**Pressure test gauge for new gas lines**

**Who needs it and why**
- Gas fitters must show that new pipework holds pressure before gas is let in.
- They screw the gauge onto an open pipe end, pump in air, wait about 15 minutes and look for a fall in the reading. Then they vent the line.

**Goals**
- Range 0 to 30 psi.
- A fall of 1 psi moves the indication by at least 2 mm.
- Accuracy to ASME B40.100 Grade B: within 2 % of span in the middle half of the range, 3 % elsewhere.
- One person pumps and reads from the same side.
- The gauge itself shows no fall in 15 minutes on a sound line.

**Must fit**
- Pipe: 3/4-14 NPT male, 26.67 mm outside diameter, made up with sealant.
- Pump: any car-tyre pump chuck, for the standard 0.305 in-32 valve mouth. Air must stay in when the chuck comes off.

**Size and mass**
- Goes into a tool-case pocket of 110 x 75 x 60 mm, ready to use.
- No more than 300 g.

**Loads and surroundings**
- An 80 N shove from the reader's side at the highest point, with the gauge on the pipe.
- 150 N sideways at the mouth of the pump connection, from a tugged hose.
- Damp, dusty building sites, -10 to 50 °C.

**Business**
- 50,000 a year.
- Works cost no more than 6 US dollars.
- Processes and suppliers are open.

## Design

**What the pipe, the pump and the eye ask**

Thirty psi is 2.07 bar, so strength against pressure is easy. Three other things are hard: showing 1 psi as 2 mm, staying tight for 15 minutes, and taking knocks on a tall, light instrument. The accuracy grade allows 0.6 psi in the middle half of the scale and 0.9 psi elsewhere.

**Making one psi visible**

A spring-loaded piston with a sliding scale is the cheapest indicator. At 2 mm per psi it needs a 60 mm stroke, which the pocket allows. But on an 8 mm piston, 1 psi gives only 50 mm² x 0.0069 MPa = 0.35 N, and a sliding seal can drag more than that. A slow leak could hide behind the seal.

A Bourdon tube has no sliding seal. Its flattened section swells under pressure and the curve opens, but the tip moves only about 2 mm. If that swung a pointer directly through 27°, a 19.5 mm pointer would move 0.3 mm per psi. A 10:1 gear turns the 27° into 270°. Each psi is then 9°, or 3.1 mm at the pointer's tip.

A 2½ in dial would read more easily, but at 63 mm it doesn't fit the 60 mm pocket. I take a 2 in head, 51.4 mm across.

**Valve and dial on one side**

Screwing a back-connected gauge into the end of the body, in line with the pipe, makes a simple stack. The air valve must then leave from the side, a quarter turn away from the dial. Instead the pipe and the valve share one horizontal axis, and the gauge stands upright between them. Dial and valve both face the fitter. The valve's axis is 26.2 mm below the bezel, which leaves room for the chuck.

**The hexagon under everything**

The body is 46 mm of hexagon bar, 30 mm across flats, in free-cutting steel with nickel and chrome plating. Brass would need no plating, but its bar costs several times as much per kilogram, and this is the heaviest piece.

The pipe thread tapers from 26.48 to 25.48 mm over 16 mm, so the wall at the flats is (30 - 26.48)/2 = 1.76 mm near the mouth. A 28.6 mm bar would save 25 g but leave only 1.06 mm, and I estimate that its port would begin to yield at about 45 N m, less than a fitter can apply. A 1¼ in bar, 31.75 mm, would add about 33 g and take the gauge to about 331 g, over the limit.

**Letting air in and keeping it in**

The valve is a bought tyre core in a turned brass housing. Pressing its pin vents the line. Cutting the same nose from the body's bar would take about 75 g more steel, nearly all of it swarf.

The housing (1/8 NPT) and the gauge stem (1/4 NPT) have taper threads that wedge with sealant in straight ports, which need only a plain drill and tap. Solder seals both ends of the tube. Nothing slides under pressure except the valve pin, and the line pressure helps to shut that.

**From tube tip to pointer**

The tube is phosphor bronze, 9 x 2 mm with a 0.15 mm wall, bent to a 20.5 mm radius through 230°. I expect it to open 4.3° at 30 psi. The link pin is 28.6 mm from the tube's centre of swing, so it moves about 2.1 mm. A link pulls the sector's 4.5 mm tail, and 4.5 mm x 27° is also 2.1 mm of arc. Squeezing or spreading a bow in the tail sets the span.

The sector is cut as part of a 90-tooth wheel and drives a 9-tooth pinion, module 0.3. Backlash of 0.08 mm at the pinion's 1.35 mm pitch radius would be 3.4°, or 0.4 psi. A hairspring, wound 270° at zero, holds the teeth on one flank. The pivots are only 0.76 mm, to keep friction low. A pillar stops the sector at 34 psi.

**One socket carries the head**

Tube, movement, dial and case all fix to a brass socket, so a knock on the case doesn't pass through the tube. Its 14 mm square bar is just large enough for the 13.72 mm stem, and leaves 2.45 mm on each side of the tube's pocket. Two through holes do double duty: drive pins enter from the front, and M2.5 case screws from the rear.

**What the volume pays for**

- Body, valve housing, socket, pinion, arbor and hub are turned from bar. They need standard drill sizes and room for tools to run out.
- Plates, link, sector, collet, tip clip, dial and pointer are stamped, so holes and webs stay at least about as wide as the sheet is thick. Pivot holes are reamed afterwards.
- Pillars, rivets and stop pin are cold headed, with plain steps.
- Case and bezel are deep drawn, with rounded corners. Their openings are pierced after drawing.
- The tube and the hairspring are rolled flat, bent and heat treated, and each keeps one section along its length.
- The window is moulded in acrylic, with draft.
- The valve core, cap, drive pins and screws are bought.

**Order of assembly**

1. Solder the tube into the socket and the clip onto its tip, then leak test.
2. Build the movement between its plates, screw it to the socket on two setting pins, rivet the link and set the span.
3. Drive the dial on. Its pins also dowel the movement.
4. Press the pointer on at a known pressure.
5. Fit case, window and bezel, and stake the bezel.
6. Seal the valve into the body, then the gauge, turned until the dial faces the same way as the valve.
7. Leak test, vent and cap.

**Verdicts**

- Range: met. The scale runs from 0 to 30 psi at 9° per psi. Its figures, every 5 psi, are made of straight bars cut like the ticks. A stop pin in line with the zero would hold the pointer up by 0.35 x 9° = 3.2°, and a gauge within its grade may read low by 0.9 x 9° = 8.1°, so the pin stands 11.5° below the zero.
- 2 mm per psi: met by geometry, at 3.1 mm. Friction is to be tested: it drags both ways, so after pumping up, oiled pivots at 0.2 psi would leave (1 - 2 x 0.2) x 3.1 = 1.9 mm of a 1 psi fall, and dry ones, at 0.6 psi, nothing. The pivots need an oil that lasts on site, and the gauge a light tap before each reading.
- Accuracy: to be tested. I estimate 0.1 to 0.2 psi of friction error with oiled pivots, but up to 0.6 psi if they run dry.
- Pumping and reading from one side: met, as dial and valve both face the fitter.
- No fall in 15 minutes, and air held when the chuck comes off: to be tested on every gauge.
- Pipe fit: met by the standard thread for size, to be tested for make-up. A hard pull of 250 N on a 250 mm spanner gives 62 N m, and I estimate that the port begins to yield at about 75 N m. The first ports need a plug gauge.
- Pump fit: to be tested. The thread is standard, but only 7.9 mm of nose stands in front of the hexagon, which a deep clip-on chuck could meet. The nose must then be longer.
- Pocket: met, 92.6 x 63.8 x 51.4 mm with the cap on.
- Mass: not shown. The model weighs 294 g, but its pipe port is bored to 25.48 mm, and the real thread leaves about 4 g more steel. That is only 2 g under the 300 g limit, without solder, sealant and finishes. These must be added up, the body lightened if they don't fit, and the first gauges weighed.
- 80 N shove: to be tested. The stem sees 80 N x 62.6 mm = 5.0 N m, about 35 MPa at the thread root. The doubtful places are the case's 0.8 mm back, where it bears on a pad only 6 mm high, and the bezel's three stakes. The back's bending under 80 N x 40.2 mm = 3.2 N m at its screws must be worked out before release.
- 150 N at the valve: met by calculation for the housing, to be tested for its taper thread in the straight port. The housing's weakest section is the groove behind the nose thread: 150 N x 7.9 mm / 17.7 mm³ = 67 MPa, against about 170 MPa yield for half-hard brass.
- Damp, dust and temperature: to be tested. The case isn't sealed, and has 0.3 mm gaps round the socket. If the movement suffers, they need a seal.
- Cost: not costed. The steel body, stamped movement, bought valve core and moulded window serve it, but pieces and labour have still to be priced against the 6 dollars.

Weak spots remain. In proportion to its wall, the pipe port begins to yield at about 45 N m x 1.76/1.06 = 75 N m, and a longer spanner can still pass that. A make-up test must show whether it is enough. If not, the mouth needs a thicker wall. Above 34 psi the tube strains against its stop, so a compressor could spoil the calibration. This stays open: the body needs a relief valve that opens between 30 and 34 psi, which isn't in the model yet.

design.py (build123d, millimetres) builds the pieces and their assembly, and ends with product, the parts list, where each made piece names the folder of its shop programs. Its other words: bodies: what moves as one, the first standing still; joins: how the copies of a body hold; joints: a tree, each at 0 in the pose drawn; after: joints that move first; holds_by: the pair that keeps a setting, or hand, or load; stops: copies that meet at the end of a range; loops: pins that close a linkage; couples: gears, screws, belts and cables; springs: their two ends; order: each copy with the way it comes from, and how far; show: about six seconds of the product at work; stands: false if it is held, hung or bolted down; mounted: what a wall, door or bench holds; comes_out: pulls right out; tube: a soft hose that may be pinched shut; flexes: a piece that bends as the hinge; yearly: how many are made in a year; spec: the ratings, loads, sizes and flows of such a product.

FILE: design.py
"""Gas line test gauge: a 2 in Bourdon gauge, 0 to 30 psi, on a hexagon body with an air valve."""
from math import acos, asin, atan, cos, degrees, pi, radians, sin, tan

from build123d import *

# Pieces are drawn with x to the right, y up and z toward the reader of the dial.


def polar(radius, angle):
    return Vector(radius, 0).rotate(Axis.Z, angle)


def point(d, angle=118):
    """Length of a drill's point."""
    return d / 2 / tan(radians(angle / 2))


# Pipe threads to ASME B1.20.1: major and minor diameter at the port's mouth, and pitch. NPT tapers 1:16 on the diameter
TAPER = 16
PIPE_D, PIPE_MINOR, PIPE_PITCH = 26.48, 23.76, 25.4 / 14  # 3/4-14 NPT, pitch diameter 25.12; bored and threaded on the taper
STEM_D, STEM_MINOR, STEM_PITCH = 13.45, 11.5, 25.4 / 18  # 1/4-18
VALVE_D, VALVE_MINOR, VALVE_PITCH = 10.15, 8.85, 25.4 / 27  # 1/8-27
# Their outside diameters, and how far they enter by hand; the spanner takes them 1.5 to 2.5 turns further up the taper
STEM_OD, STEM_BY_HAND = 13.72, 5.79
VALVE_OD, VALVE_BY_HAND = 10.23, 4.1

# Tyre valve threads: major diameter, pitch, core drill
NOSE_D, NOSE_PITCH, NOSE_DRILL = 7.75, 25.4 / 32, 7  # 0.305-32 (8V1)
CORE_D, CORE_PITCH, CORE_DRILL = 5.33, 25.4 / 36, 4.6  # 0.210-36 (5V1)

# Body, from its valve face at z = 0
BODY_AF, BODY_L, BODY_FACE_D, CHAMFER_ANGLE = 30, 46, 29.4, 30
STEM_AT, PORT_CHAMFER = 18, 0.2
PIPE_THREAD, PIPE_DRILL, PIPE_DEPTH, VALVE_PORT, STEM_PORT, STEM_PORT_DEPTH = 16, 22.5, 19, 8.5, 10, 12.5
PIPE_END_D = PIPE_D - PIPE_THREAD / TAPER

# Valve housing, from the back of its hexagon at z = 0
VALVE_AF, VALVE_CORNERS, VALVE_HEX_L, VALVE_FACE_D = 11.11, 12.5, 4.4, VALVE_OD  # 7/16 in hexagon
VALVE_STANDOFF, VALVE_TURN = 0.6, -5
VALVE_TAIL, NOSE_L, RELIEF_W, VALVE_RELIEF_D, NOSE_RELIEF_D, LEAD_IN = 7, 7.9, 1.5, 8.7, 6.7, 0.6
CORE_THREAD, SEAT_AT, SEAT_L, THROAT_D = 8.6, 10, 2.7, 3.8  # chamber for a short 5V1 core, with a 17 degree cone seat
MOUTH = VALVE_HEX_L + NOSE_L
CORE_PLUG, CORE_BRIDGE, CORE_L, CORE_BORE, CORE_PIN_D, CORE_LIFT = (4.5, 7.5), 2.7, 15, 2.4, 0.9, 2

# Standard 8V1 valve cap, from its rim at z = 0
CAP_D, CAP_L, CAP_RIM_D, CAP_RIM_L, CAP_BARREL, CAP_DRAFT = 9.3, 12.8, 9.9, 1.7, 9.4, 0.6
DOME_D, DOME_H, RIBS, RIB_D, RIB_END = 8.7, 2.7, 28, 0.7, 8.9
CAP_THREAD, CAP_DEPTH = 8.7, 9.9

# The head: x and y from the dial's centre, z from the socket's axis
DIAL_HEIGHT = 66.9
SQUARE, SQUARE_FROM = 14, -33
STEM_THREAD, STEM_ENGAGED, STEM_LEAD_IN, SOCKET_TOP = 10.3, 8, 1.1, -11.5
PASSAGE_D, PASSAGE_TO, CROSS_D, CROSS_L = 3, -20, 1.5, 4.5
SOCKET_END = BODY_AF - STEM_ENGAGED - DIAL_HEIGHT
SCREWS = [(side * 4.4, -14.5) for side in (-1, 1)]
DRIVE_D, DRIVE_L, DRIVE_HEAD_D, DRIVE_HEAD_H = 2, 6, 3.7, 1.3  # ISO 8746
CASE_SCREW_D, CASE_SCREW_L, CASE_THREAD = 2.5, 5, 5.5
PLATE_SCREW_AT, PLATE_SCREW_D, PLATE_SCREW_L, PLATE_SCREW_HOLE = (0, -18), 2, 4, 2.4  # it clamps the movement, which the drive screws dowel
PLATE_PITCH, PLATE_THREAD, PLATE_DRILL, PLATE_DRILL_DEPTH = 0.4, 3.9, 1.6, 4.5

# Case, window and bezel
CASE_T, CASE_D, CASE_BACK, CASE_R, CASE_SLOT, CASE_HOLE = 0.8, 50.1, -9.5, 2.8, SQUARE + 0.6, 2.9
PAD_D, PAD_R = 7, 2
BEZEL_FRONT, BEZEL_OPENING, BEZEL_R, BEZEL_SLOPE = 18, 43, 2, 15
BEZEL_T, PAINT_ROOM, WINDOW_D, WINDOW_T = 0.5, 0.3, 49.9, 1.5
PILOT_D, PILOT_W, PILOT_H, PILOT_LEAD = CASE_D - 2 * CASE_T + 0.1, 1.1, 0.8, 0.25  # the window's conical rim wedges in the case's springy mouth
DENT_D, DENT_DEPTH, DENT_Z, DENT_ANGLES = 2.5, 0.6, 11.5, (90, 210, 330)  # staked into holes in the case while the bezel is pressed on the window
BEZEL_D = CASE_D + PAINT_ROOM + 2 * BEZEL_T
CREST = Vector(BEZEL_D / 2 - BEZEL_R, BEZEL_FRONT - BEZEL_R)
LIP = CREST + polar(BEZEL_R - BEZEL_T, 90 + BEZEL_SLOPE)
WINDOW_Z = LIP.Y - (LIP.X - BEZEL_OPENING / 2) * tan(radians(BEZEL_SLOPE)) - WINDOW_T
CASE_RIM = WINDOW_Z - 0.1  # room for the trim, which the window's cone takes up
SLOT_FROM, SKIRT_Z = -SQUARE / 2 - 0.3, SQUARE / 2 + 0.3  # the bezel's skirt covers the case's slot down to the socket

# At 30 psi it opens 4.3 degrees, bears 120 MPa and pulls the link 2.1
TUBE_R, TUBE_W, TUBE_H, TUBE_WALL = 20.5, 2, 9, 0.15
TUBE_FROM, TUBE_ARC, TUBE_ROOT, TUBE_TIP, SOLDER_GAP = 250, 230, 3, 3, 0.05
TUBE_START = Rot(Z=TUBE_FROM) * Pos(TUBE_R, TUBE_ROOT)
TUBE_END = Rot(Z=TUBE_FROM - TUBE_ARC) * Pos(TUBE_R, -TUBE_TIP)
POLE = polar(TUBE_R * sin(radians(TUBE_ARC / 2)) / radians(TUBE_ARC / 2), TUBE_FROM - TUBE_ARC / 2)  # the tip swings about the arc's centroid

# Tip piece, link and rivets
LEVER_T, TIP_L, TIP_EAR, TIP_BEND_R = 0.6, TUBE_H + 0.4, 3.5, 0.5
TIP_LEG, TIP_LEG_W, TIP_LEG_ANGLE = 2.5, 6, 100
EYE_D, LINK_EYE_D, LINK_W, LINK_HOLE, RIVET_HOLE = 3.2, 3.8, 1.8, 1.6, 1
RIVET_HEAD_D, RIVET_HEAD_H, STAKE_H, STAKE_RIM, SIDE_PLAY = 2.4, 0.5, 0.3, 0.3, 0.2
LEVER_Z = TIP_L / 2 + TIP_BEND_R

# Movement
MODULE, PRESSURE_ANGLE, SHIFT, BACKLASH = 0.3, 20, 0.35, 0.08  # the backlash comes off the sector
PINION_TEETH, WHEEL_TEETH, SECTOR_TEETH = 9, 90, 13
PINION_D = 3.25  # stub teeth: the driven pinion meets the sector only 0.55 before the line of centres
RATIO = WHEEL_TEETH / PINION_TEETH
CENTRES, MOVEMENT_ANGLE = MODULE * (PINION_TEETH + WHEEL_TEETH) / 2, -23
FAN_ANGLE, FAN_R = 360 / WHEEL_TEETH * SECTOR_TEETH, MODULE * (WHEEL_TEETH / 2 + 1 - SHIFT)
TAIL_ARM, BOSS_D, BOW_R, BOW_W, BOW_DROP = 4.5, 4.4, 1.8, 1.4, 3
PLATE_T, PLATE_GAP, PLATE_RIM = 0.8, 5, 2.5
PILLAR_D, PILLAR_HOLE, PILLAR_AT, STOP_PILLAR_AT = 2.5, 1.5, 7, 6
PIVOT_HOLE, PIVOT_PLAY, PIVOT_L, END_PLAY = 0.8, 0.04, 1.1, 0.3
SHAFT_D, PINION_Z, PINION_W = 2, 4.5, 1.9
ARBOR_HOLE, COLLAR_D, COLLAR_L, NECK_D = 2.2, 3, 1.2, 1.6
COLLET_D, COLLET_BORE, COLLET_GRIP, COLLET_T, NOTCH_DEPTH = 4, 1.5, 0.02, 0.8, 0.5
HAIR_T, HAIR_H, HAIR_STEP, HAIR_HALF_TURNS, HAIR_Z = 0.05, 0.2, 0.2, 13, 3.1
HAIR_R, TANG_L, TANG_R, TANG_AT = 2.3, 0.6, 0.15, 25
HAIR_WOUND = 270  # degrees of preload at zero: 0.006 N mm there, 0.013 at full scale
COLLET_SHOULDER = HAIR_Z + COLLET_T / 2
PIVOT_D = PIVOT_HOLE - PIVOT_PLAY
PLATE_Z = SQUARE / 2
REAR_SHOULDER, FRONT_SHOULDER = PLATE_Z - PLATE_GAP + END_PLAY / 2, PLATE_Z - END_PLAY / 2

# Dial and pointer
FULL_SCALE, SWEEP, READING = 30, 270, 20  # psi, degrees, psi
OVER_RANGE = 34  # psi at which the sector meets its stop
DIAL_D, DIMPLE_D, DIMPLE_DEPTH = 47, 4.4, 0.8
DIAL_T, DIAL_HOLE, SCREW_HOLE = 0.6, 3, 2.2
SCALE_R, SCALE_FROM, SHORT_TICK, LONG_TICK, LINE_W, BOLD_W = 20.4, 0, 2.3, 4.5, 0.32, 0.7
ENGRAVED, GRAVER = 0.25, 60
FIGURE_R, FIGURE_BAR, FIGURE_W, FIGURE_STEP = 11.8, 1.8, 0.45, 2.9
BARS = {"a": (0, 2), "b": (1, 1), "c": (1, -1), "d": (0, -2), "e": (-1, -1), "f": (-1, 1), "g": (0, 0)}  # middles, in half bars; those off the centre line stand upright
DIGITS = {"0": "abcdef", "1": "bc", "2": "abged", "3": "abgcd", "5": "afgcd"}
STOP_BACK = 11.5  # degrees below the zero, so that a gauge reading 0.9 psi low still shows it
STOP_AT, STOP_D, STOP_H, STOP_TIP_R = polar(15.3, 225 + STOP_BACK), 1, 5, 0.4
STOP_COLLAR_D, STOP_COLLAR_H, STOP_COLLAR_R = 2.7, 1, 0.75
POINTER_T, POINTER_BOSS_D, POINTER_HOLE, POINTER_Z = 0.4, 5.6, 2.4, 12.2
NEEDLE_L, NEEDLE_ROOT_W, NEEDLE_TIP_W = 19.5, 1.7, 0.4
TAIL_L, TAIL_ROOT_W, TAIL_END_W = 11.2, 1.5, 2.4
HUB_D, HUB_H, HUB_CHAMFER, HUB_BORE = 4.2, 0.7, 0.25, 0.65
HUB_TAIL_D, HUB_TAIL, HUB_GRIP, SEAT_TAPER = 2, 1.8, 0.002, 50  # bore and shaft both taper 1:50, and the hub is driven 0.1 past touching
DIAL_Z = PLATE_Z + PLATE_T + DIMPLE_DEPTH
HUB_TOP = POINTER_T + HUB_H
SEAT_TO, SEAT_TIP_D = POINTER_Z + HUB_TOP, HUB_BORE + HUB_GRIP
SEAT_FROM = SEAT_TO - (PIVOT_D - SEAT_TIP_D) * SEAT_TAPER


def scale_angle(psi):
    return 90 + (FULL_SCALE / 2 - psi) * SWEEP / FULL_SCALE


def sector_angle(psi):
    """At mid-scale the sector points at the pinion, and its tail stands square to the link."""
    return MOVEMENT_ANGLE + 180 + (90 - scale_angle(psi)) / RATIO


def tail_pin(psi):
    return ARBOR_AT - polar(TAIL_ARM, sector_angle(psi))


def bearing(vector):
    return degrees(atan(vector.Y / vector.X))


def tube_swing(psi):
    """How far the tube's tip stands from its drawn place at this reading, in degrees about the pole."""
    arm, reach = TIP_PIN - POLE, tail_pin(psi) - POLE
    opening = acos((arm.length**2 + reach.length**2 - LINK_L**2) / (2 * arm.length * reach.length))
    return bearing(reach) + degrees(opening) - bearing(arm)


ARBOR_AT = polar(CENTRES, MOVEMENT_ANGLE)
TIP_PIN = (TUBE_END * Pos(0, -TIP_EAR)).position
LINK_L = (TIP_PIN - tail_pin(READING)).length
PILLARS = [polar(PILLAR_AT, MOVEMENT_ANGLE + 180),  # one anchors the hairspring, the other stops the sector
           ARBOR_AT + polar(STOP_PILLAR_AT, sector_angle(OVER_RANGE) + FAN_ANGLE / 2 + degrees(asin(PILLAR_D / 2 / STOP_PILLAR_AT)))]
NEEDLE_AT_STOP = NEEDLE_ROOT_W + (NEEDLE_TIP_W - NEEDLE_ROOT_W) * STOP_AT.length / NEEDLE_L
UNDER_RANGE = (degrees(asin((STOP_D + NEEDLE_AT_STOP) / 2 / STOP_AT.length)) - STOP_BACK) * FULL_SCALE / SWEEP  # psi at which the pointer meets its stop pin
TICKS = {(SHORT_TICK, LINE_W): [psi + 0.5 for psi in range(SCALE_FROM, FULL_SCALE)],
         (LONG_TICK, LINE_W): [psi for psi in range(SCALE_FROM + 1, FULL_SCALE) if psi % 5],
         (LONG_TICK, BOLD_W): range(SCALE_FROM, FULL_SCALE + 1, 5)}
HAIR_COILS = [(HAIR_R + n * HAIR_STEP, 180 if n else 180 - TANG_AT) for n in range(HAIR_HALF_TURNS)]
HAIR_HOOK_R = (PILLAR_D + HAIR_T) / 2 + 0.02
HAIR_BENDS = [(TANG_R, 90), *HAIR_COILS, ((HAIR_COILS[-1][0] + PILLAR_AT + HAIR_HOOK_R) / 2, 180), (HAIR_HOOK_R, 180)]
TANG = Vector(HAIR_R - TANG_R - TANG_L, -TANG_R).rotate(Axis.Z, TANG_AT)


def turned(*profile):
    """A round piece from the (radius, z) corners of its half section."""
    with BuildPart() as part:
        with BuildSketch(Plane.XZ):
            Polygon(*profile, align=None)
        revolve()
    return part.part


def stepped(z, *steps):
    """A round piece from (diameter, length) steps, rising from z."""
    with BuildPart() as part:
        for d, length in steps:
            with Locations((0, 0, z + length / 2)):
                Cylinder(d / 2, length)
            z += length
    return part.part


def chamfer_drop(face_d, d):
    return (d - face_d) / 2 * tan(radians(CHAMFER_ANGLE))


def hexagon(flats, over, face_d, z0, z1):
    """A length of hexagon bar, turned to a diameter over its corners and chamfered at both ends."""
    drop = chamfer_drop(face_d, over)
    with BuildPart() as part:
        with BuildSketch(Plane.XY.offset(z0)):
            RegularPolygon(flats / 2, 6, major_radius=False)
        extrude(amount=z1 - z0)
        add(turned((0, z0), (face_d / 2, z0), (over / 2, z0 + drop), (over / 2, z1 - drop), (face_d / 2, z1), (0, z1)), mode=Mode.INTERSECT)
    return part.part


def drilled(d, depth):
    """The room that a drill leaves under z = 0."""
    return turned((0, 0), (d / 2, 0), (d / 2, -depth), (0, -depth - point(d)))


def spigot(d, od, by_hand, lead_in):
    """The (diameter, distance from the tip) corners of a male pipe thread, up to where its crests reach the full diameter."""
    tip = d - by_hand / TAPER
    return [(tip - 2 * lead_in, 0), (tip + lead_in / TAPER, lead_in), (od, (od - tip) * TAPER)]


def make_body():
    """The pipe port's thread narrows from PIPE_D to PIPE_END_D, and is drawn plain at its deep end's diameter"""
    with BuildPart() as body:
        add(hexagon(BODY_AF, 1.2 * BODY_AF, BODY_FACE_D, -BODY_L, 0))
        Hole(VALVE_MINOR / 2)
        CounterSinkHole(VALVE_D / 2, VALVE_D / 2 + PORT_CHAMFER, VALVE_PORT, 90)
        with Locations(Location((0, 0, -BODY_L), (180, 0, 0))):
            Hole(PIPE_DRILL / 2, PIPE_DEPTH)
            CounterSinkHole(PIPE_END_D / 2, PIPE_D / 2 + PORT_CHAMFER, PIPE_THREAD, 90)
        with Locations(Location((0, BODY_AF / 2, -STEM_AT), (-90, 0, 0))):
            add(drilled(STEM_MINOR, STEM_PORT_DEPTH), mode=Mode.SUBTRACT)
            CounterSinkHole(STEM_D / 2, STEM_D / 2 + PORT_CHAMFER, STEM_PORT, 90)
    return body.part


def make_valve_housing():
    with BuildPart() as housing:
        add(hexagon(VALVE_AF, VALVE_CORNERS, VALVE_FACE_D, 0, VALVE_HEX_L))
        add(turned((0, -VALVE_TAIL), *[(d / 2, z - VALVE_TAIL) for d, z in spigot(VALVE_D, VALVE_OD, VALVE_BY_HAND, LEAD_IN)], (VALVE_OD / 2, -RELIEF_W),
                   (VALVE_RELIEF_D / 2, -RELIEF_W), (VALVE_RELIEF_D / 2, 0), (0, 0)))
        add(turned((0, VALVE_HEX_L), (NOSE_RELIEF_D / 2, VALVE_HEX_L), (NOSE_RELIEF_D / 2, VALVE_HEX_L + RELIEF_W), (NOSE_D / 2, VALVE_HEX_L + RELIEF_W),
                   (NOSE_D / 2, MOUTH - LEAD_IN), (NOSE_D / 2 - LEAD_IN, MOUTH), (0, MOUTH)))
        Hole(THROAT_D / 2)
        with Locations((0, 0, MOUTH)):
            add(turned((0, 0), (CORE_DRILL / 2, 0), (CORE_DRILL / 2, -SEAT_AT), (THROAT_D / 2, -SEAT_AT - SEAT_L), (0, -SEAT_AT - SEAT_L)), mode=Mode.SUBTRACT)
            Hole(CORE_D / 2, CORE_THREAD)
    return housing.part


def make_valve_core():
    """Plug and barrel of a short tyre valve core, from the valve's mouth at z = 0"""
    top, bottom = CORE_PLUG
    with BuildPart() as core:
        add(turned((0, -top), (CORE_D / 2, -top), (CORE_D / 2, -bottom), (THROAT_D / 2, -bottom), (THROAT_D / 2, -SEAT_AT), (CORE_DRILL / 2, -SEAT_AT),
                   (THROAT_D / 2, -SEAT_AT - SEAT_L), (1.6, -SEAT_AT - SEAT_L), (1.6, -CORE_L), (0, -CORE_L)))
        with Locations((0, 0, -CORE_BRIDGE)):
            Box(4.2, 1.8, top - CORE_BRIDGE, align=(Align.CENTER, Align.CENTER, Align.MAX))
        Hole(CORE_PIN_D / 2 + 0.05)
        add(stepped(-CORE_L, (CORE_BORE, CORE_L - top + 1)), mode=Mode.SUBTRACT)
    return core.part


def make_valve_pin():
    """The core's pin with its sealing cup"""
    head = CORE_BRIDGE - CORE_LIFT
    return stepped(-CORE_L - 1.5, (2.9, 1.5), (CORE_PIN_D, CORE_L - head), (1.8, head))


def make_cap():
    lean = tan(radians(CAP_DRAFT))
    with BuildPart() as cap:
        with BuildSketch(Plane.XZ):
            with BuildLine():
                dome_foot, dome_base = (DOME_D / 2, CAP_BARREL), (DOME_D / 2 - 0.05, CAP_L - DOME_H)
                Polyline((0, CAP_L), (0, 0), (CAP_RIM_D / 2, 0), (CAP_RIM_D / 2, CAP_RIM_L), (CAP_D / 2, CAP_RIM_L),
                         (CAP_D / 2 - lean * CAP_BARREL, CAP_BARREL), dome_foot, dome_base)
                TangentArc((0, CAP_L), dome_base, tangent=(1, 0))
            make_face()
        revolve()
        with Locations((0, 0, CAP_RIM_L)), PolarLocations(CAP_D / 2 - 0.05, RIBS):
            Cone(RIB_D / 2, RIB_D / 2 - lean * RIB_END, RIB_END - CAP_RIM_L, align=(Align.CENTER, Align.CENTER, Align.MIN))
        add(drilled(NOSE_DRILL, CAP_DEPTH), rotation=(180, 0, 0), mode=Mode.SUBTRACT)
        Hole(NOSE_D / 2, CAP_THREAD)
    return cap.part


def make_socket():
    over = 1.5 * SQUARE
    with BuildPart() as socket:
        with BuildSketch(Plane.XZ.offset(-SOCKET_TOP)):
            Rectangle(SQUARE, SQUARE)
        extrude(amount=SOCKET_TOP - SOCKET_END)
        add(turned((0, SOCKET_END), *[(d / 2, SOCKET_END + y) for d, y in spigot(STEM_D, STEM_OD, STEM_BY_HAND, STEM_LEAD_IN)], (STEM_OD / 2, SQUARE_FROM),
                   (over / 2, SQUARE_FROM + chamfer_drop(STEM_OD, over)), (over / 2, SOCKET_TOP), (0, SOCKET_TOP)), rotation=(-90, 0, 0), mode=Mode.INTERSECT)
        with Locations(Location((0, SOCKET_END, 0), (90, 0, 0))):
            add(drilled(PASSAGE_D, PASSAGE_TO - SOCKET_END), mode=Mode.SUBTRACT)
        floor = Plane(TUBE_START * Rot(X=90))
        with BuildSketch(floor):
            SlotOverall(TUBE_H + 2 * SOLDER_GAP, TUBE_W + 2 * SOLDER_GAP, rotation=90)
        extrude(amount=2 * TUBE_ROOT, mode=Mode.SUBTRACT)
        with Locations(floor):
            add(drilled(CROSS_D, CROSS_L), mode=Mode.SUBTRACT)
        with Locations(*SCREWS):
            Hole(DRIVE_D / 2)
            with Locations((0, 0, -SQUARE / 2)):
                Hole(CASE_SCREW_D / 2, CASE_THREAD)
        with Locations((*PLATE_SCREW_AT, PLATE_Z)):
            add(drilled(PLATE_DRILL, PLATE_DRILL_DEPTH), mode=Mode.SUBTRACT)
            Hole(PLATE_SCREW_D / 2, PLATE_THREAD)
    return socket.part


def make_bourdon_tube():
    with BuildPart() as tube:
        with BuildLine() as path:
            root = Line(TUBE_START.position, polar(TUBE_R, TUBE_FROM))
            arc = JernArc(root @ 1, root % 1, TUBE_R, -TUBE_ARC)
            Line(arc @ 1, TUBE_END.position)
        with BuildSketch(Plane(TUBE_START * Rot(X=90))):
            SlotOverall(TUBE_H, TUBE_W, rotation=90)
            SlotOverall(TUBE_H - 2 * TUBE_WALL, TUBE_W - 2 * TUBE_WALL, rotation=90, mode=Mode.SUBTRACT)
        sweep(path=path.line)
    return tube.part

def make_tip_piece():
    """A clip that shuts the tube's end at y = 0 and carries the ear for the link."""
    middle = TIP_BEND_R + LEVER_T / 2
    with BuildPart() as tip:
        with BuildSketch():
            with BuildLine():
                floor = Line((0, -LEVER_T / 2), (TUBE_W / 2, -LEVER_T / 2))
                bend = JernArc(floor @ 1, floor % 1, middle, TIP_LEG_ANGLE)
                PolarLine(bend @ 1, TIP_LEG, TIP_LEG_ANGLE)
            trace(line_width=LEVER_T)
            mirror(about=Plane.YZ)
        extrude(amount=TIP_LEG_W / 2, both=True)
        with BuildSketch(Plane.YZ):
            with BuildLine():
                floor = Line((-LEVER_T / 2, -TIP_L / 2), (-LEVER_T / 2, TIP_L / 2))
                bend = JernArc(floor @ 1, floor % 1, middle, 90)
                Line(bend @ 1, (-TIP_EAR, LEVER_Z + LEVER_T / 2))
            trace(line_width=LEVER_T)
        extrude(amount=TUBE_W / 2, both=True)
        with Locations((0, -TIP_EAR, LEVER_Z + LEVER_T / 2)):
            Cylinder(EYE_D / 2, LEVER_T)
            Hole(RIVET_HOLE / 2, LEVER_T)
    return tip.part


def make_link():
    with BuildPart() as link:
        with BuildSketch() as outline:
            Rectangle(LINK_L, LINK_W)
            with GridLocations(LINK_L, 0, 2, 1):
                Circle(LINK_EYE_D / 2)
            fillet([v for v in outline.vertices() if abs(v.Y) > 0.1], 1)
        extrude(amount=LEVER_T)
        with GridLocations(LINK_L, 0, 2, 1):
            Hole(LINK_HOLE / 2)
    return link.part

def make_link_rivet():
    """The link turns on the shoulder; the tail is staked in the lever that lies on z = 0."""
    shoulder = LEVER_T + SIDE_PLAY
    return stepped(-shoulder - RIVET_HEAD_H, (RIVET_HEAD_D, RIVET_HEAD_H), (LINK_HOLE - 0.1, shoulder), (RIVET_HOLE, LEVER_T), (RIVET_HOLE + 2 * STAKE_RIM, STAKE_H))


def root_radius(teeth, shift):
    return MODULE * (teeth / 2 - 1.25 + shift)


def tooth(teeth, shift, tip, backlash=0):
    """One involute tooth on the x axis."""
    angle = radians(PRESSURE_ANGLE)
    base, root = MODULE * teeth / 2 * cos(angle), root_radius(teeth, shift)
    at_base = (pi / 2 + 2 * shift * tan(angle) - backlash / MODULE) / teeth + tan(angle) - angle
    start = max(base, root)
    flank = [polar(r, degrees(at_base - tan(acos(base / r)) + acos(base / r))) for r in (start, (start + tip) / 2, tip)]
    foot = flank[0].normalized() * (root - MODULE)
    with BuildSketch() as sketch:
        with BuildLine():
            Polyline((foot.X, 0), foot, flank[0])
            ThreePointArc(*flank)
            RadiusArc(flank[2], (tip, 0), tip)
            mirror(about=Plane.XZ)
        make_face()
    return sketch.sketch


def sector_outline(fan_r):
    """Fan, boss and tail. Squeezing or spreading the tail's bow sets the span."""
    with BuildSketch() as outline:
        with BuildLine():
            rim = CenterArc((0, 0), fan_r, -FAN_ANGLE / 2, FAN_ANGLE)
            Polyline(rim @ 1, (0, 0), rim @ 0)
        make_face()
        with BuildLine():
            leg = Line((-TAIL_ARM, 0), (-TAIL_ARM, BOW_DROP))
            bow = JernArc(leg @ 1, leg % 1, BOW_R, -180)
            PolarLine(bow @ 1, BOW_DROP, -90)
        trace(line_width=BOW_W)
        Circle(BOSS_D / 2)
        with Locations((-TAIL_ARM, 0)):
            Circle(EYE_D / 2)
        fillet([v for v in outline.vertices() if v.X < BOSS_D and v.Y < BOW_DROP - 0.1], LEVER_T / 2)
    return outline.sketch


def make_sector():
    pitch = 360 / WHEEL_TEETH
    with BuildPart() as sector:
        with BuildSketch():
            add(sector_outline(root_radius(WHEEL_TEETH, -SHIFT)))
            with PolarLocations(0, SECTOR_TEETH, (pitch - FAN_ANGLE) / 2, FAN_ANGLE):
                add(tooth(WHEEL_TEETH, -SHIFT, FAN_R, BACKLASH))
        extrude(amount=LEVER_T)
        Hole(ARBOR_HOLE / 2)
        with Locations((-TAIL_ARM, 0)):
            Hole(RIVET_HOLE / 2)
    return sector.part


def make_sector_arbor():
    neck = FRONT_SHOULDER - LEVER_Z - LEVER_T - STAKE_H
    return stepped(REAR_SHOULDER - PIVOT_L, (PIVOT_D, PIVOT_L), (SHAFT_D, LEVER_Z - COLLAR_L - REAR_SHOULDER), (COLLAR_D, COLLAR_L), (ARBOR_HOLE, LEVER_T),
                   (ARBOR_HOLE + 2 * STAKE_RIM, STAKE_H), (NECK_D, neck), (PIVOT_D, PIVOT_L))


def make_pinion():
    with BuildPart() as pinion:
        add(stepped(REAR_SHOULDER - PIVOT_L, (PIVOT_D, PIVOT_L), (COLLET_BORE + COLLET_GRIP, COLLET_SHOULDER - REAR_SHOULDER),
                    (SHAFT_D, FRONT_SHOULDER - COLLET_SHOULDER), (PIVOT_D, SEAT_FROM - FRONT_SHOULDER)))
        add(turned((0, SEAT_FROM), (PIVOT_D / 2, SEAT_FROM), (SEAT_TIP_D / 2, SEAT_TO), (0, SEAT_TO)))
        with BuildSketch(Plane.XY.offset(PINION_Z)):
            Circle(root_radius(PINION_TEETH, SHIFT))
            with PolarLocations(0, PINION_TEETH):
                add(tooth(PINION_TEETH, SHIFT, PINION_D / 2))
        extrude(amount=PINION_W)
    return pinion.part


def make_collet(notch=(HAIR_T, HAIR_H), d=COLLET_D):
    """Its notch is staked shut from both faces, round the hairspring's tang."""
    with BuildPart() as collet:
        add(stepped(0, (d, COLLET_T)))
        with Locations((COLLET_D / 2, -TANG_R, COLLET_T / 2)):
            Box(2 * NOTCH_DEPTH, *notch, mode=Mode.SUBTRACT)
        Hole(COLLET_BORE / 2)
    return collet.part


def make_hairspring():
    """A tang in the collet's notch, growing half turns, and a hook round the pillar on the x axis."""
    with BuildPart() as spring:
        with BuildSketch():
            with BuildLine():
                last = PolarLine(TANG, TANG_L, TANG_AT)
                for radius, angle in HAIR_BENDS:
                    last = JernArc(last @ 1, last % 1, radius, angle)
            trace(line_width=HAIR_T)
        extrude(amount=HAIR_H / 2, both=True)
    return spring.part


def plate(corners, *more_holes):
    with BuildPart() as part:
        with BuildSketch():
            Polygon(*corners, align=None)
            offset(amount=PLATE_RIM)
        extrude(amount=PLATE_T)
        for d, places in ((PIVOT_HOLE, [(0, 0), ARBOR_AT]), (PILLAR_HOLE, PILLARS), *more_holes):
            for place in places:
                with Locations(place):
                    Hole(d / 2)
    return part.part


def make_front_plate():
    """The drive screws' ridges bite in its holes as they do in the socket's, so it has no play."""
    return plate([PILLARS[0], SCREWS[0], PLATE_SCREW_AT, ARBOR_AT], (DRIVE_D, SCREWS), (PLATE_SCREW_HOLE, [PLATE_SCREW_AT]))


def make_rear_plate():
    return plate([*PILLARS, ARBOR_AT])


def make_pillar():
    head, tenon = (PILLAR_HOLE + 2 * STAKE_RIM, STAKE_H), (PILLAR_HOLE, PLATE_T)
    return stepped(-PLATE_T - STAKE_H, head, tenon, (PILLAR_D, PLATE_GAP), tenon, head)


def tick(length, width):
    with BuildPart() as groove:
        with BuildSketch():
            RectangleRounded(length, width, 0.48 * LINE_W)
        extrude(amount=-ENGRAVED, taper=GRAVER / 2)
    return groove.part


def figure_bars(psi):
    """Places on the dial for the bars of this reading's figures."""
    digits, middle = str(psi), polar(FIGURE_R, scale_angle(psi))
    return [Pos(middle.X + (n - (len(digits) - 1) / 2) * FIGURE_STEP + x * FIGURE_BAR / 2, middle.Y + y * FIGURE_BAR / 2, DIAL_T) * Rot(Z=90 * x)
            for n, digit in enumerate(digits) for x, y in [BARS[bar] for bar in DIGITS[digit]]]


def make_dial():
    with BuildPart() as dial:
        Cylinder(DIAL_D / 2, DIAL_T, align=(Align.CENTER, Align.CENTER, Align.MIN))
        dimple = turned((0, 0), (DIMPLE_D / 2 + DIMPLE_DEPTH, 0), (DIMPLE_D / 2, -DIMPLE_DEPTH), (0, -DIMPLE_DEPTH))
        with Locations(*SCREWS):
            add(dimple)
            with Locations((0, 0, DIAL_T)):
                add(dimple, mode=Mode.SUBTRACT)
            Hole(SCREW_HOLE / 2)
        Hole(DIAL_HOLE / 2)
        with Locations(STOP_AT):
            Hole(STOP_D / 2)
        with BuildSketch(Plane.XZ.rotated((0, 0, scale_angle(FULL_SCALE)))), Locations((SCALE_R, DIAL_T - ENGRAVED / 2)):
            Trapezoid(LINE_W, ENGRAVED, 90 - GRAVER / 2, rotation=180)
        revolve(revolution_arc=scale_angle(SCALE_FROM) - scale_angle(FULL_SCALE), mode=Mode.SUBTRACT)
        with BuildPart(mode=Mode.SUBTRACT):
            for (length, width), readings in TICKS.items():
                with Locations(*[Rot(Z=scale_angle(psi)) * Pos(SCALE_R - length / 2, 0, DIAL_T) for psi in readings]):
                    add(tick(length, width))
            with Locations(*[place for psi in TICKS[LONG_TICK, BOLD_W] for place in figure_bars(psi)]):
                add(tick(FIGURE_BAR - FIGURE_W - 0.2, FIGURE_W))  # the bars stop short of each other
    return dial.part


def make_stop_pin():
    with BuildPart() as pin:
        add(stepped(-DIAL_T - STAKE_H, (STOP_D + 2 * STAKE_RIM, STAKE_H), (STOP_D, DIAL_T), (STOP_COLLAR_D, STOP_COLLAR_H), (STOP_D, STOP_H - STOP_COLLAR_H)))
        fillet(pin.edges().filter_by_position(Axis.Z, STOP_COLLAR_H, STOP_COLLAR_H).sort_by(SortBy.LENGTH)[-1], STOP_COLLAR_R)
        fillet(pin.edges().sort_by(Axis.Z)[-1], STOP_TIP_R)
    return pin.part


def make_drive_screw():
    """Round head, and three ridges, 2.15 across as sold, drawn as the hole squeezes them"""
    with BuildPart() as screw:
        with BuildSketch(Plane.XZ):
            with BuildLine():
                Polyline((0, DRIVE_HEAD_H), (0, -DRIVE_L), (DRIVE_D / 2 - 0.2, -DRIVE_L), (DRIVE_D / 2, 0.6 - DRIVE_L), (DRIVE_D / 2, 0), (DRIVE_HEAD_D / 2, 0))
                TangentArc((0, DRIVE_HEAD_H), (DRIVE_HEAD_D / 2, 0), tangent=(1, 0))
            make_face()
        revolve()
        with PolarLocations(DRIVE_D / 2 - 0.11, 3):
            Cylinder(0.15, DRIVE_L - 1, align=(Align.CENTER, Align.CENTER, Align.MAX))
    return screw.part


def make_pointer():
    with BuildPart() as pointer:
        with BuildSketch():
            Polygon((0, -NEEDLE_ROOT_W / 2), (NEEDLE_L, -NEEDLE_TIP_W / 2), (NEEDLE_L, NEEDLE_TIP_W / 2), (0, NEEDLE_ROOT_W / 2), align=None)
            Polygon((0, TAIL_ROOT_W / 2), (-TAIL_L, TAIL_END_W / 2), (-TAIL_L, -TAIL_END_W / 2), (0, -TAIL_ROOT_W / 2), align=None)
            Circle(POINTER_BOSS_D / 2)
        extrude(amount=POINTER_T)
        Hole(POINTER_HOLE / 2)
    return pointer.part


def make_pointer_hub():
    with BuildPart() as hub:
        add(stepped(-HUB_TAIL, (HUB_TAIL_D, HUB_TAIL - STAKE_H), (POINTER_HOLE + 2 * STAKE_RIM, STAKE_H), (POINTER_HOLE, POINTER_T), (HUB_D, HUB_H)))
        chamfer(hub.edges().sort_by(Axis.Z)[-1], HUB_CHAMFER)
        add(turned((0, -HUB_TAIL), ((HUB_BORE + (HUB_TOP + HUB_TAIL) / SEAT_TAPER) / 2, -HUB_TAIL), (HUB_BORE / 2, HUB_TOP), (0, HUB_TOP)), mode=Mode.SUBTRACT)
    return hub.part


def case_form(inset, top=CASE_RIM):
    """The case filled solid, out to its outside (inset 0) or its inside (CASE_T). A pad in the back bears on the socket."""
    back, rise = CASE_BACK + inset, -SQUARE / 2 - CASE_T - CASE_BACK
    foot = PAD_D + 2 * rise + 2 * inset * tan(radians(22.5))
    with BuildPart() as form:
        add(stepped(back, (CASE_D - 2 * inset, top - back)))
        fillet(form.edges().sort_by(Axis.Z)[0], CASE_R - inset)
        with BuildSketch(Plane.XY.offset(back)), Locations((0, SCREWS[0][1])):
            SlotCenterToCenter(2 * SCREWS[1][0], foot)
        extrude(amount=rise, taper=45, mode=Mode.SUBTRACT)
        floor, pad = form.faces().filter_by(Plane.XY).sort_by(Axis.Z)[:2]
        fillet(floor.inner_wires()[0].edges(), PAD_R - inset)
        fillet(pad.edges(), PAD_R - CASE_T + inset)
    return form.part


def dents(d):
    """Places round a wall of this diameter, with z outward."""
    return [Rot(Z=angle) * Pos(d / 2, 0, DENT_Z) * Rot(Y=90) for angle in DENT_ANGLES]


def make_case():
    with BuildPart() as case:
        add(case_form(0))
        add(case_form(CASE_T), mode=Mode.SUBTRACT)
        with Locations(*SCREWS):
            Hole(CASE_HOLE / 2)
        with Locations((0, -CASE_D / 2, SLOT_FROM)):
            Box(CASE_SLOT, CASE_D / 8, CASE_D, align=(Align.CENTER, Align.CENTER, Align.MIN), mode=Mode.SUBTRACT)
        with Locations(*dents(CASE_D)):
            Hole(DENT_D / 2, 2 * CASE_T)
    return case.part


def make_window():
    with BuildPart() as window:
        with BuildSketch():
            Circle(WINDOW_D / 2)
        extrude(amount=WINDOW_T, taper=3)
        fillet(window.edges().sort_by(Axis.Z)[-1], 0.8)
        outer, inner = PILOT_D / 2, PILOT_D / 2 - PILOT_W
        add(turned((inner, 0), (inner + PILOT_LEAD, -PILOT_H), (outer - PILOT_LEAD, -PILOT_H), (outer, 0)))
        fillet(window.faces().filter_by(Plane.XY).sort_by(SortBy.AREA)[-2].edges(), PILOT_H / 2)
    return window.part


def bezel_form(inset, bottom=SKIRT_Z):
    """The bezel filled solid: a skirt, a round crest, and a face that falls toward the window."""
    with BuildPart() as form:
        with BuildSketch(Plane.XZ):
            with BuildLine():
                skirt = Polyline((0, bottom), (BEZEL_D / 2 - inset, bottom), (BEZEL_D / 2 - inset, CREST.Y))
                crest = JernArc(skirt @ 1, (0, 1), BEZEL_R - inset, 90 + BEZEL_SLOPE)
                face = PolarLine(crest @ 1, 4, 180 + BEZEL_SLOPE)
                Polyline(face @ 1, (0, (face @ 1).Y), (0, bottom))
            make_face()
        revolve()
    return form.part


def bezel_pressing():
    with BuildPart() as bezel:
        add(bezel_form(0))
        add(bezel_form(BEZEL_T), mode=Mode.SUBTRACT)
        Hole(BEZEL_OPENING / 2)
    return bezel.part


def make_bezel():
    foot = (DENT_D + PAINT_ROOM) / 2
    dent = turned((0, 0.1), (foot + 0.1, 0.1), (foot - DENT_DEPTH, -DENT_DEPTH), (0, -DENT_DEPTH))
    with BuildPart() as bezel:
        add(bezel_pressing())
        with Locations(*dents(BEZEL_D - 2 * BEZEL_T)):
            add(dent)
        with Locations(*dents(BEZEL_D)):
            add(dent, mode=Mode.SUBTRACT)
    return bezel.part


def cross_screw(d, length, head_h, recess_w):
    with BuildPart() as screw:
        add(stepped(-length, (d, length), (2 * d, head_h)))
        fillet(screw.edges().sort_by(Axis.Z)[-1], head_h / 2)
        with BuildSketch(Plane.XY.offset(head_h)):
            Rectangle(recess_w, d / 4)
            Rectangle(d / 4, recess_w)
        extrude(amount=-d / 2, mode=Mode.SUBTRACT)
    return screw.part


def make_case_screw():
    """ISO 7045 pan head"""
    return cross_screw(CASE_SCREW_D, CASE_SCREW_L, 2.1, 2.6)


def make_plate_screw():
    """Wafer head, low enough to lie under the dial"""
    return cross_screw(PLATE_SCREW_D, PLATE_SCREW_L, 0.5, 1.5)


HEAD = Location((0, 0, DIAL_HEIGHT), (90, 0, 0))
BODY = Location((0, -STEM_AT, BODY_AF / 2), (90, 0, 0))
VALVE = BODY * Pos(Z=VALVE_STANDOFF) * Rot(Z=VALVE_TURN)
SECTOR = HEAD * Pos(ARBOR_AT) * Rot(Z=sector_angle(READING))
POINTER = HEAD * Pos(Z=POINTER_Z) * Rot(Z=scale_angle(READING))
PINION = HEAD * Rot(Z=MOVEMENT_ANGLE + 180 / PINION_TEETH + scale_angle(READING) - 90)
LINK = HEAD * Pos((TIP_PIN + tail_pin(READING)) / 2) * Rot(Z=bearing(TIP_PIN - tail_pin(READING)))
HAIRSPRING = HEAD * Pos(Z=HAIR_Z) * Rot(Z=MOVEMENT_ANGLE + 180)

if __name__ == "__main__":
    pillar, link_rivet, drive_screw, case_screw = make_pillar(), make_link_rivet(), make_drive_screw(), make_case_screw()
    assembly = Compound(children=[
        BODY * make_body(),  # Body-1
        VALVE * make_valve_housing(),  # Valve housing-1
        VALVE * Pos(Z=MOUTH) * make_valve_core(),  # Valve core-1
        VALVE * Pos(Z=MOUTH) * make_valve_pin(),  # Valve pin-1
        VALVE * Pos(Z=VALVE_HEX_L) * make_cap(),  # Cap-1
        HEAD * make_socket(),  # Socket-1
        HEAD * make_bourdon_tube(),  # Bourdon tube-1
        HEAD * TUBE_END * make_tip_piece(),  # Tip piece-1
        LINK * Pos(Z=LEVER_Z - LEVER_T - SIDE_PLAY / 2) * make_link(),  # Link-1
        *[HEAD * Pos(pin) * Pos(Z=LEVER_Z) * link_rivet for pin in (TIP_PIN, tail_pin(READING))],  # Link rivet
        SECTOR * Pos(Z=LEVER_Z) * make_sector(),  # Sector-1
        SECTOR * make_sector_arbor(),  # Sector arbor-1
        PINION * make_pinion(),  # Pinion-1
        HAIRSPRING * Rot(Z=TANG_AT) * Pos(Z=-COLLET_T / 2) * make_collet(),  # Collet-1
        HAIRSPRING * make_hairspring(),  # Hairspring-1
        HEAD * Pos(Z=PLATE_Z) * make_front_plate(),  # Front plate-1
        HEAD * Pos(Z=PLATE_Z - PLATE_GAP - PLATE_T) * make_rear_plate(),  # Rear plate-1
        *[HEAD * Pos(place) * Pos(Z=PLATE_Z - PLATE_GAP) * pillar for place in PILLARS],  # Pillar
        HEAD * Pos(*PLATE_SCREW_AT, PLATE_Z + PLATE_T) * make_plate_screw(),  # Plate screw-1
        HEAD * Pos(Z=DIAL_Z) * make_dial(),  # Dial-1
        HEAD * Pos(STOP_AT) * Pos(Z=DIAL_Z + DIAL_T) * make_stop_pin(),  # Stop pin-1
        *[HEAD * Pos(x, y, DIAL_Z + DIAL_T - DIMPLE_DEPTH) * drive_screw for x, y in SCREWS],  # Drive screw
        POINTER * make_pointer(),  # Pointer-1
        POINTER * make_pointer_hub(),  # Pointer hub-1
        HEAD * make_case(),  # Case-1
        *[HEAD * Pos(x, y, -SQUARE / 2 - CASE_T) * Rot(X=180) * case_screw for x, y in SCREWS],  # Case screw
        HEAD * Pos(Z=WINDOW_Z) * make_window(),  # Window-1
        HEAD * make_bezel(),  # Bezel-1
    ])

FRONT, BACK, UP = (0, -1, 0), (0, 1, 0), (0, 0, 1)


def at(frame, *place):
    return tuple((frame * Pos(*place)).position)


def made(name, material, finish, **more):
    return {name: {"folder": name.lower().replace(" ", "_"), "material": material, "finish": finish, **more}}


def thread(male, d, pitch, start, end):
    return {"male": male, "d": d, "pitch": pitch, "from": start, "to": end}

def put(*copies, way=FRONT, travel=30):
    return {"put": list(copies), "from": way, "travel": travel}


def pointer_turn(psi):
    return scale_angle(psi) - scale_angle(READING)


CAP_OFF, RATED_BAR = 360 * 18, 2.07
product = {
    "name": "Gas line test gauge, 0 to 30 psi",
    "yearly": 50000,
    "pieces": {
        **made("Body", "free-cutting steel 11SMnPb30", "chrome", threads=[
            thread(False, VALVE_D, VALVE_PITCH, (0, 0, 0), (0, 0, -VALVE_PORT)),
            thread(False, STEM_D, STEM_PITCH, (0, BODY_AF / 2, -STEM_AT), (0, BODY_AF / 2 - STEM_PORT, -STEM_AT)),
            thread(False, PIPE_D, PIPE_PITCH, (0, 0, -BODY_L), (0, 0, PIPE_THREAD - BODY_L))]),
        **made("Valve housing", "brass C360", "nickel", threads=[
            thread(True, VALVE_D, VALVE_PITCH, (0, 0, -VALVE_TAIL), (0, 0, -RELIEF_W)),
            thread(True, NOSE_D, NOSE_PITCH, (0, 0, MOUTH), (0, 0, VALVE_HEX_L + RELIEF_W)),
            thread(False, CORE_D, CORE_PITCH, (0, 0, MOUTH), (0, 0, MOUTH - CORE_THREAD))]),

        "Valve core": {"bought": "tyre valve core 5V1, short, with spring and NBR seals", "material": "brass", "finish": "nickel", "grams": 0.8,
                       "threads": [thread(True, CORE_D, CORE_PITCH, (0, 0, -CORE_PLUG[0]), (0, 0, -CORE_PLUG[1]))]},
        "Valve pin": {"bought": "tyre valve core 5V1, short, with spring and NBR seals", "material": "brass", "finish": "brass", "grams": 0.2},
        "Cap": {"bought": "tyre valve cap 8V1 (TR VC 8), ribbed plastic", "material": "PP", "finish": "black plastic", "grams": 0.4,
                "threads": [thread(False, NOSE_D, NOSE_PITCH, (0, 0, 0), (0, 0, CAP_THREAD))]},
        **made("Socket", "brass C360", "brass", threads=[thread(True, STEM_D, STEM_PITCH, (0, SOCKET_END, 0), (0, SOCKET_END + STEM_THREAD, 0))]),
        **made("Bourdon tube", "phosphor bronze", "bronze", flexible=True),
        **made("Tip piece", "brass C260", "brass"),
        **made("Link", "brass C260", "brass"),
        **made("Link rivet", "brass C260", "brass", set=True),
        **made("Sector", "brass C260", "brass"),
        **made("Sector arbor", "brass C260", "brass", set=True),
        **made("Pinion", "brass C360", "brass"),
        **made("Collet", "brass C260", "brass", set=True),
        **made("Hairspring", "phosphor bronze", "bronze", flexible=True),
        **made("Front plate", "brass C260", "brass"),
        **made("Rear plate", "brass C260", "brass"),
        **made("Pillar", "brass C260", "brass", set=True),
        "Plate screw": {"bought": f"wafer-head machine screw M{PLATE_SCREW_D}x{PLATE_SCREW_L}, cross recess", "material": "steel", "finish": "nickel", "grams": 0.1,
                        "threads": [thread(True, PLATE_SCREW_D, PLATE_PITCH, (0, 0, 0), (0, 0, -PLATE_SCREW_L))]},
        **made("Dial", "aluminium 5052-H32", "white paint"),
        **made("Stop pin", "brass C260", "nickel", set=True),
        "Drive screw": {"bought": "ISO 8746 2x6 round-head grooved drive pin", "material": "steel", "finish": "nickel", "grams": 0.2},
        **made("Pointer", "aluminium 5052-H32", "black paint"),
        **made("Pointer hub", "brass C260", "nickel", set=True),
        **made("Case", "steel DC01", "black paint"),
        "Case screw": {"bought": f"ISO7045 M{CASE_SCREW_D}x{CASE_SCREW_L}"},
        **made("Window", "acrylic", "clear"),
        **made("Bezel", "steel DC01", "black paint", set=True),
    },
    "bodies": {
        "frame": ["Body-1"],
        "tip": ["Tip piece-1", "Link rivet-1"],
        "link": ["Link-1"],
        "sector": ["Sector-1", "Sector arbor-1", "Link rivet-2"],
        "pointer": ["Pinion-1", "Collet-1", "Pointer hub-1", "Pointer-1"],
        "valve pin": ["Valve pin-1"],
        "cap": ["Cap-1"],
    },
    "joins": [
        ["Bourdon tube-1", "Socket-1", "solder"], ["Tip piece-1", "Bourdon tube-1", "solder"],  # soft solder
        ["Socket-1", "Body-1", "glue"], ["Valve housing-1", "Body-1", "glue"],  # anaerobic sealant on the taper threads, which are wrenched tight
        ["Hairspring-1", "Pillar-1", "solder"], ["Collet-1", "Pinion-1", "press"],  # the spring's inner end is staked in the collet, and turns with it
        ["Link rivet-1", "Tip piece-1", "stake"], ["Link rivet-2", "Sector-1", "stake"], ["Sector arbor-1", "Sector-1", "stake"],
        *[[f"Pillar-{n}", f"{side} plate-1", "stake"] for n in (1, 2) for side in ("Front", "Rear")],
        ["Stop pin-1", "Dial-1", "stake"], ["Pointer hub-1", "Pointer-1", "stake"], ["Pointer hub-1", "Pinion-1", "press"],
        *[[f"Drive screw-{n}", piece, "press"] for n in (1, 2) for piece in ("Front plate-1", "Socket-1")], ["Bezel-1", "Case-1", "stake"],
    ],
    "joints": [
        # The tube has no pivot: it uncurls along its whole arc
        {"name": "tube", "type": "hinge", "on": "frame", "moves": "tip", "at": at(HEAD, POLE), "axis": FRONT,
         "range": [tube_swing(UNDER_RANGE), tube_swing(OVER_RANGE)], "flexes": "Bourdon tube-1", "holds_by": "load"},
        {"name": "link", "type": "hinge", "on": "tip", "moves": "link", "at": at(HEAD, TIP_PIN.X, TIP_PIN.Y, LEVER_Z), "axis": FRONT},
        {"name": "sector", "type": "hinge", "on": "frame", "moves": "sector", "at": at(SECTOR, 0, 0, LEVER_Z), "axis": FRONT},
        {"name": "pointer", "type": "hinge", "on": "frame", "moves": "pointer", "at": at(HEAD, 0, 0, LEVER_Z), "axis": FRONT,
         "range": [pointer_turn(OVER_RANGE), pointer_turn(UNDER_RANGE)]},
        {"name": "cap", "type": "screw", "on": "frame", "moves": "cap", "at": at(VALVE, 0, 0, MOUTH), "axis": FRONT,
         "pitch": NOSE_PITCH, "range": [0, CAP_OFF], "comes_out": True},
        {"name": "valve", "type": "slide", "on": "frame", "moves": "valve pin", "at": at(VALVE, 0, 0, MOUTH), "axis": BACK,
         "range": [0, CORE_LIFT], "after": {"cap": CAP_OFF}},  # shut by the spring inside the bought core
    ],
    "loops": [{"between": ["link", "sector"], "at": at(SECTOR, -TAIL_ARM, 0, LEVER_Z), "axis": FRONT}],
    "couples": [{"follows": "pointer", "drive": "sector", "ratio": -RATIO, "between": ["Pinion-1", "Sector-1"]}],
    "stops": [
        {"joint": "pointer", "at": pointer_turn(UNDER_RANGE), "between": ["Pointer-1", "Stop pin-1"]},
        {"joint": "tube", "at": tube_swing(OVER_RANGE), "between": ["Sector-1", "Pillar-2"]},
        *[{"joint": "valve", "at": lift, "between": ["Valve pin-1", "Valve core-1"]} for lift in (0, CORE_LIFT)],
    ],
    "springs": [{"copy": "Hairspring-1", "from": ["frame", at(HAIRSPRING, PILLAR_AT - HAIR_HOOK_R, 0)], "to": ["pointer", at(HAIRSPRING, TANG)]}],
    "order": [  # threaded pieces are screwed in along their way
        put("Body-1", way=UP),
        {"group": "valve", "steps": [put("Valve housing-1"), put("Valve core-1", "Valve pin-1")]},
        put("@valve"),
        {"group": "sector", "steps": [put("Sector-1"), put("Sector arbor-1", way=BACK)]},
        {"group": "hairspring", "steps": [put("Hairspring-1"), put("Collet-1")]},
        {"group": "pinion", "steps": [put("Pinion-1"), put("@hairspring", way=BACK)]},
        {"group": "movement", "steps": [put("Front plate-1"), put("Pillar-1", "Pillar-2", way=BACK), put("@sector", way=BACK),
                                        put("@pinion", way=BACK), put("Rear plate-1", way=BACK)]},  # pivots and teeth get a trace of clock oil
        {"group": "dial", "steps": [put("Dial-1"), put("Stop pin-1")]},
        {"group": "pointer", "steps": [put("Pointer-1"), put("Pointer hub-1")]},
        {"group": "gauge", "steps": [
            put("Socket-1"),
            put("Bourdon tube-1", way=(cos(radians(TUBE_FROM - 90)), 0, sin(radians(TUBE_FROM - 90))), travel=60),
            put("Tip piece-1", way=(cos(radians(TUBE_FROM - TUBE_ARC - 90)), 0, sin(radians(TUBE_FROM - TUBE_ARC - 90)))),
            put("@movement"), put("Plate screw-1"),  # tightened with two setting pins in the drive screws' holes
            put("Link-1", way=BACK), put("Link rivet-1", "Link rivet-2", way=BACK),  # oiled; the span is set before the dial goes on
            put("@dial"), put("Drive screw-1", "Drive screw-2"), put("@pointer"),  # pressed on at a known pressure, the pinion on an anvil
            put("Case-1", way=BACK), put("Case screw-1", "Case screw-2", way=BACK), put("Window-1"), put("Bezel-1")]},
        put("@gauge", way=UP),
        put("Cap-1"),
    ],
    "show": [
        {"move": {"cap": CAP_OFF}, "seconds": 1},
        {"move": {"valve": CORE_LIFT}, "seconds": 0.3},
        {"move": {"tube": tube_swing(0)}, "seconds": 1.4},
        {"move": {"tube": tube_swing(FULL_SCALE)}, "seconds": 2},
        {"move": {"tube": 0}, "seconds": 0.8},
        {"move": {"valve": 0}, "seconds": 0.3},
        {"move": {"cap": 0}, "seconds": 1},
    ],
    "spec": {
        "size": [52, None, 93], "grams": 294,
        "mates": [["Body-1", "3/4 NPT"]],
        "loads": [{"in": copy, "bar": RATED_BAR} for copy in ("Body-1", "Socket-1", "Bourdon tube-1")]
                 + [{"on": "Case-1", "newtons": 80, "way": BACK, "at": at(HEAD, 0, CASE_D / 2, 0)},
                    {"on": "Cap-1", "newtons": 150, "way": (0, 0, -1), "at": at(VALVE, 0, 0, MOUTH)}],
        "work": [{"drive": "tube", "by": "fluid", "out": "pointer", "travel": SWEEP}],
        "flows": [
            {"of": "air", "bar": RATED_BAR, "in": at(VALVE, 1.8, 0, MOUTH - 1), "out": at(BODY, 0, 0, 2 - BODY_L),
             "open": {"cap": CAP_OFF, "valve": CORE_LIFT}, "shut": {"cap": CAP_OFF, "valve": 0}, "bore": 1},
            # Nothing flows out here: the passage ends shut in the tube's tip
            {"of": "air", "bar": RATED_BAR, "in": at(BODY, 0, 0, 2 - BODY_L), "out": at(HEAD * TUBE_END, 0, 2), "bore": 1},
        ],
    },
    "stands": False,
    "mounted": ["Body-1"],
}
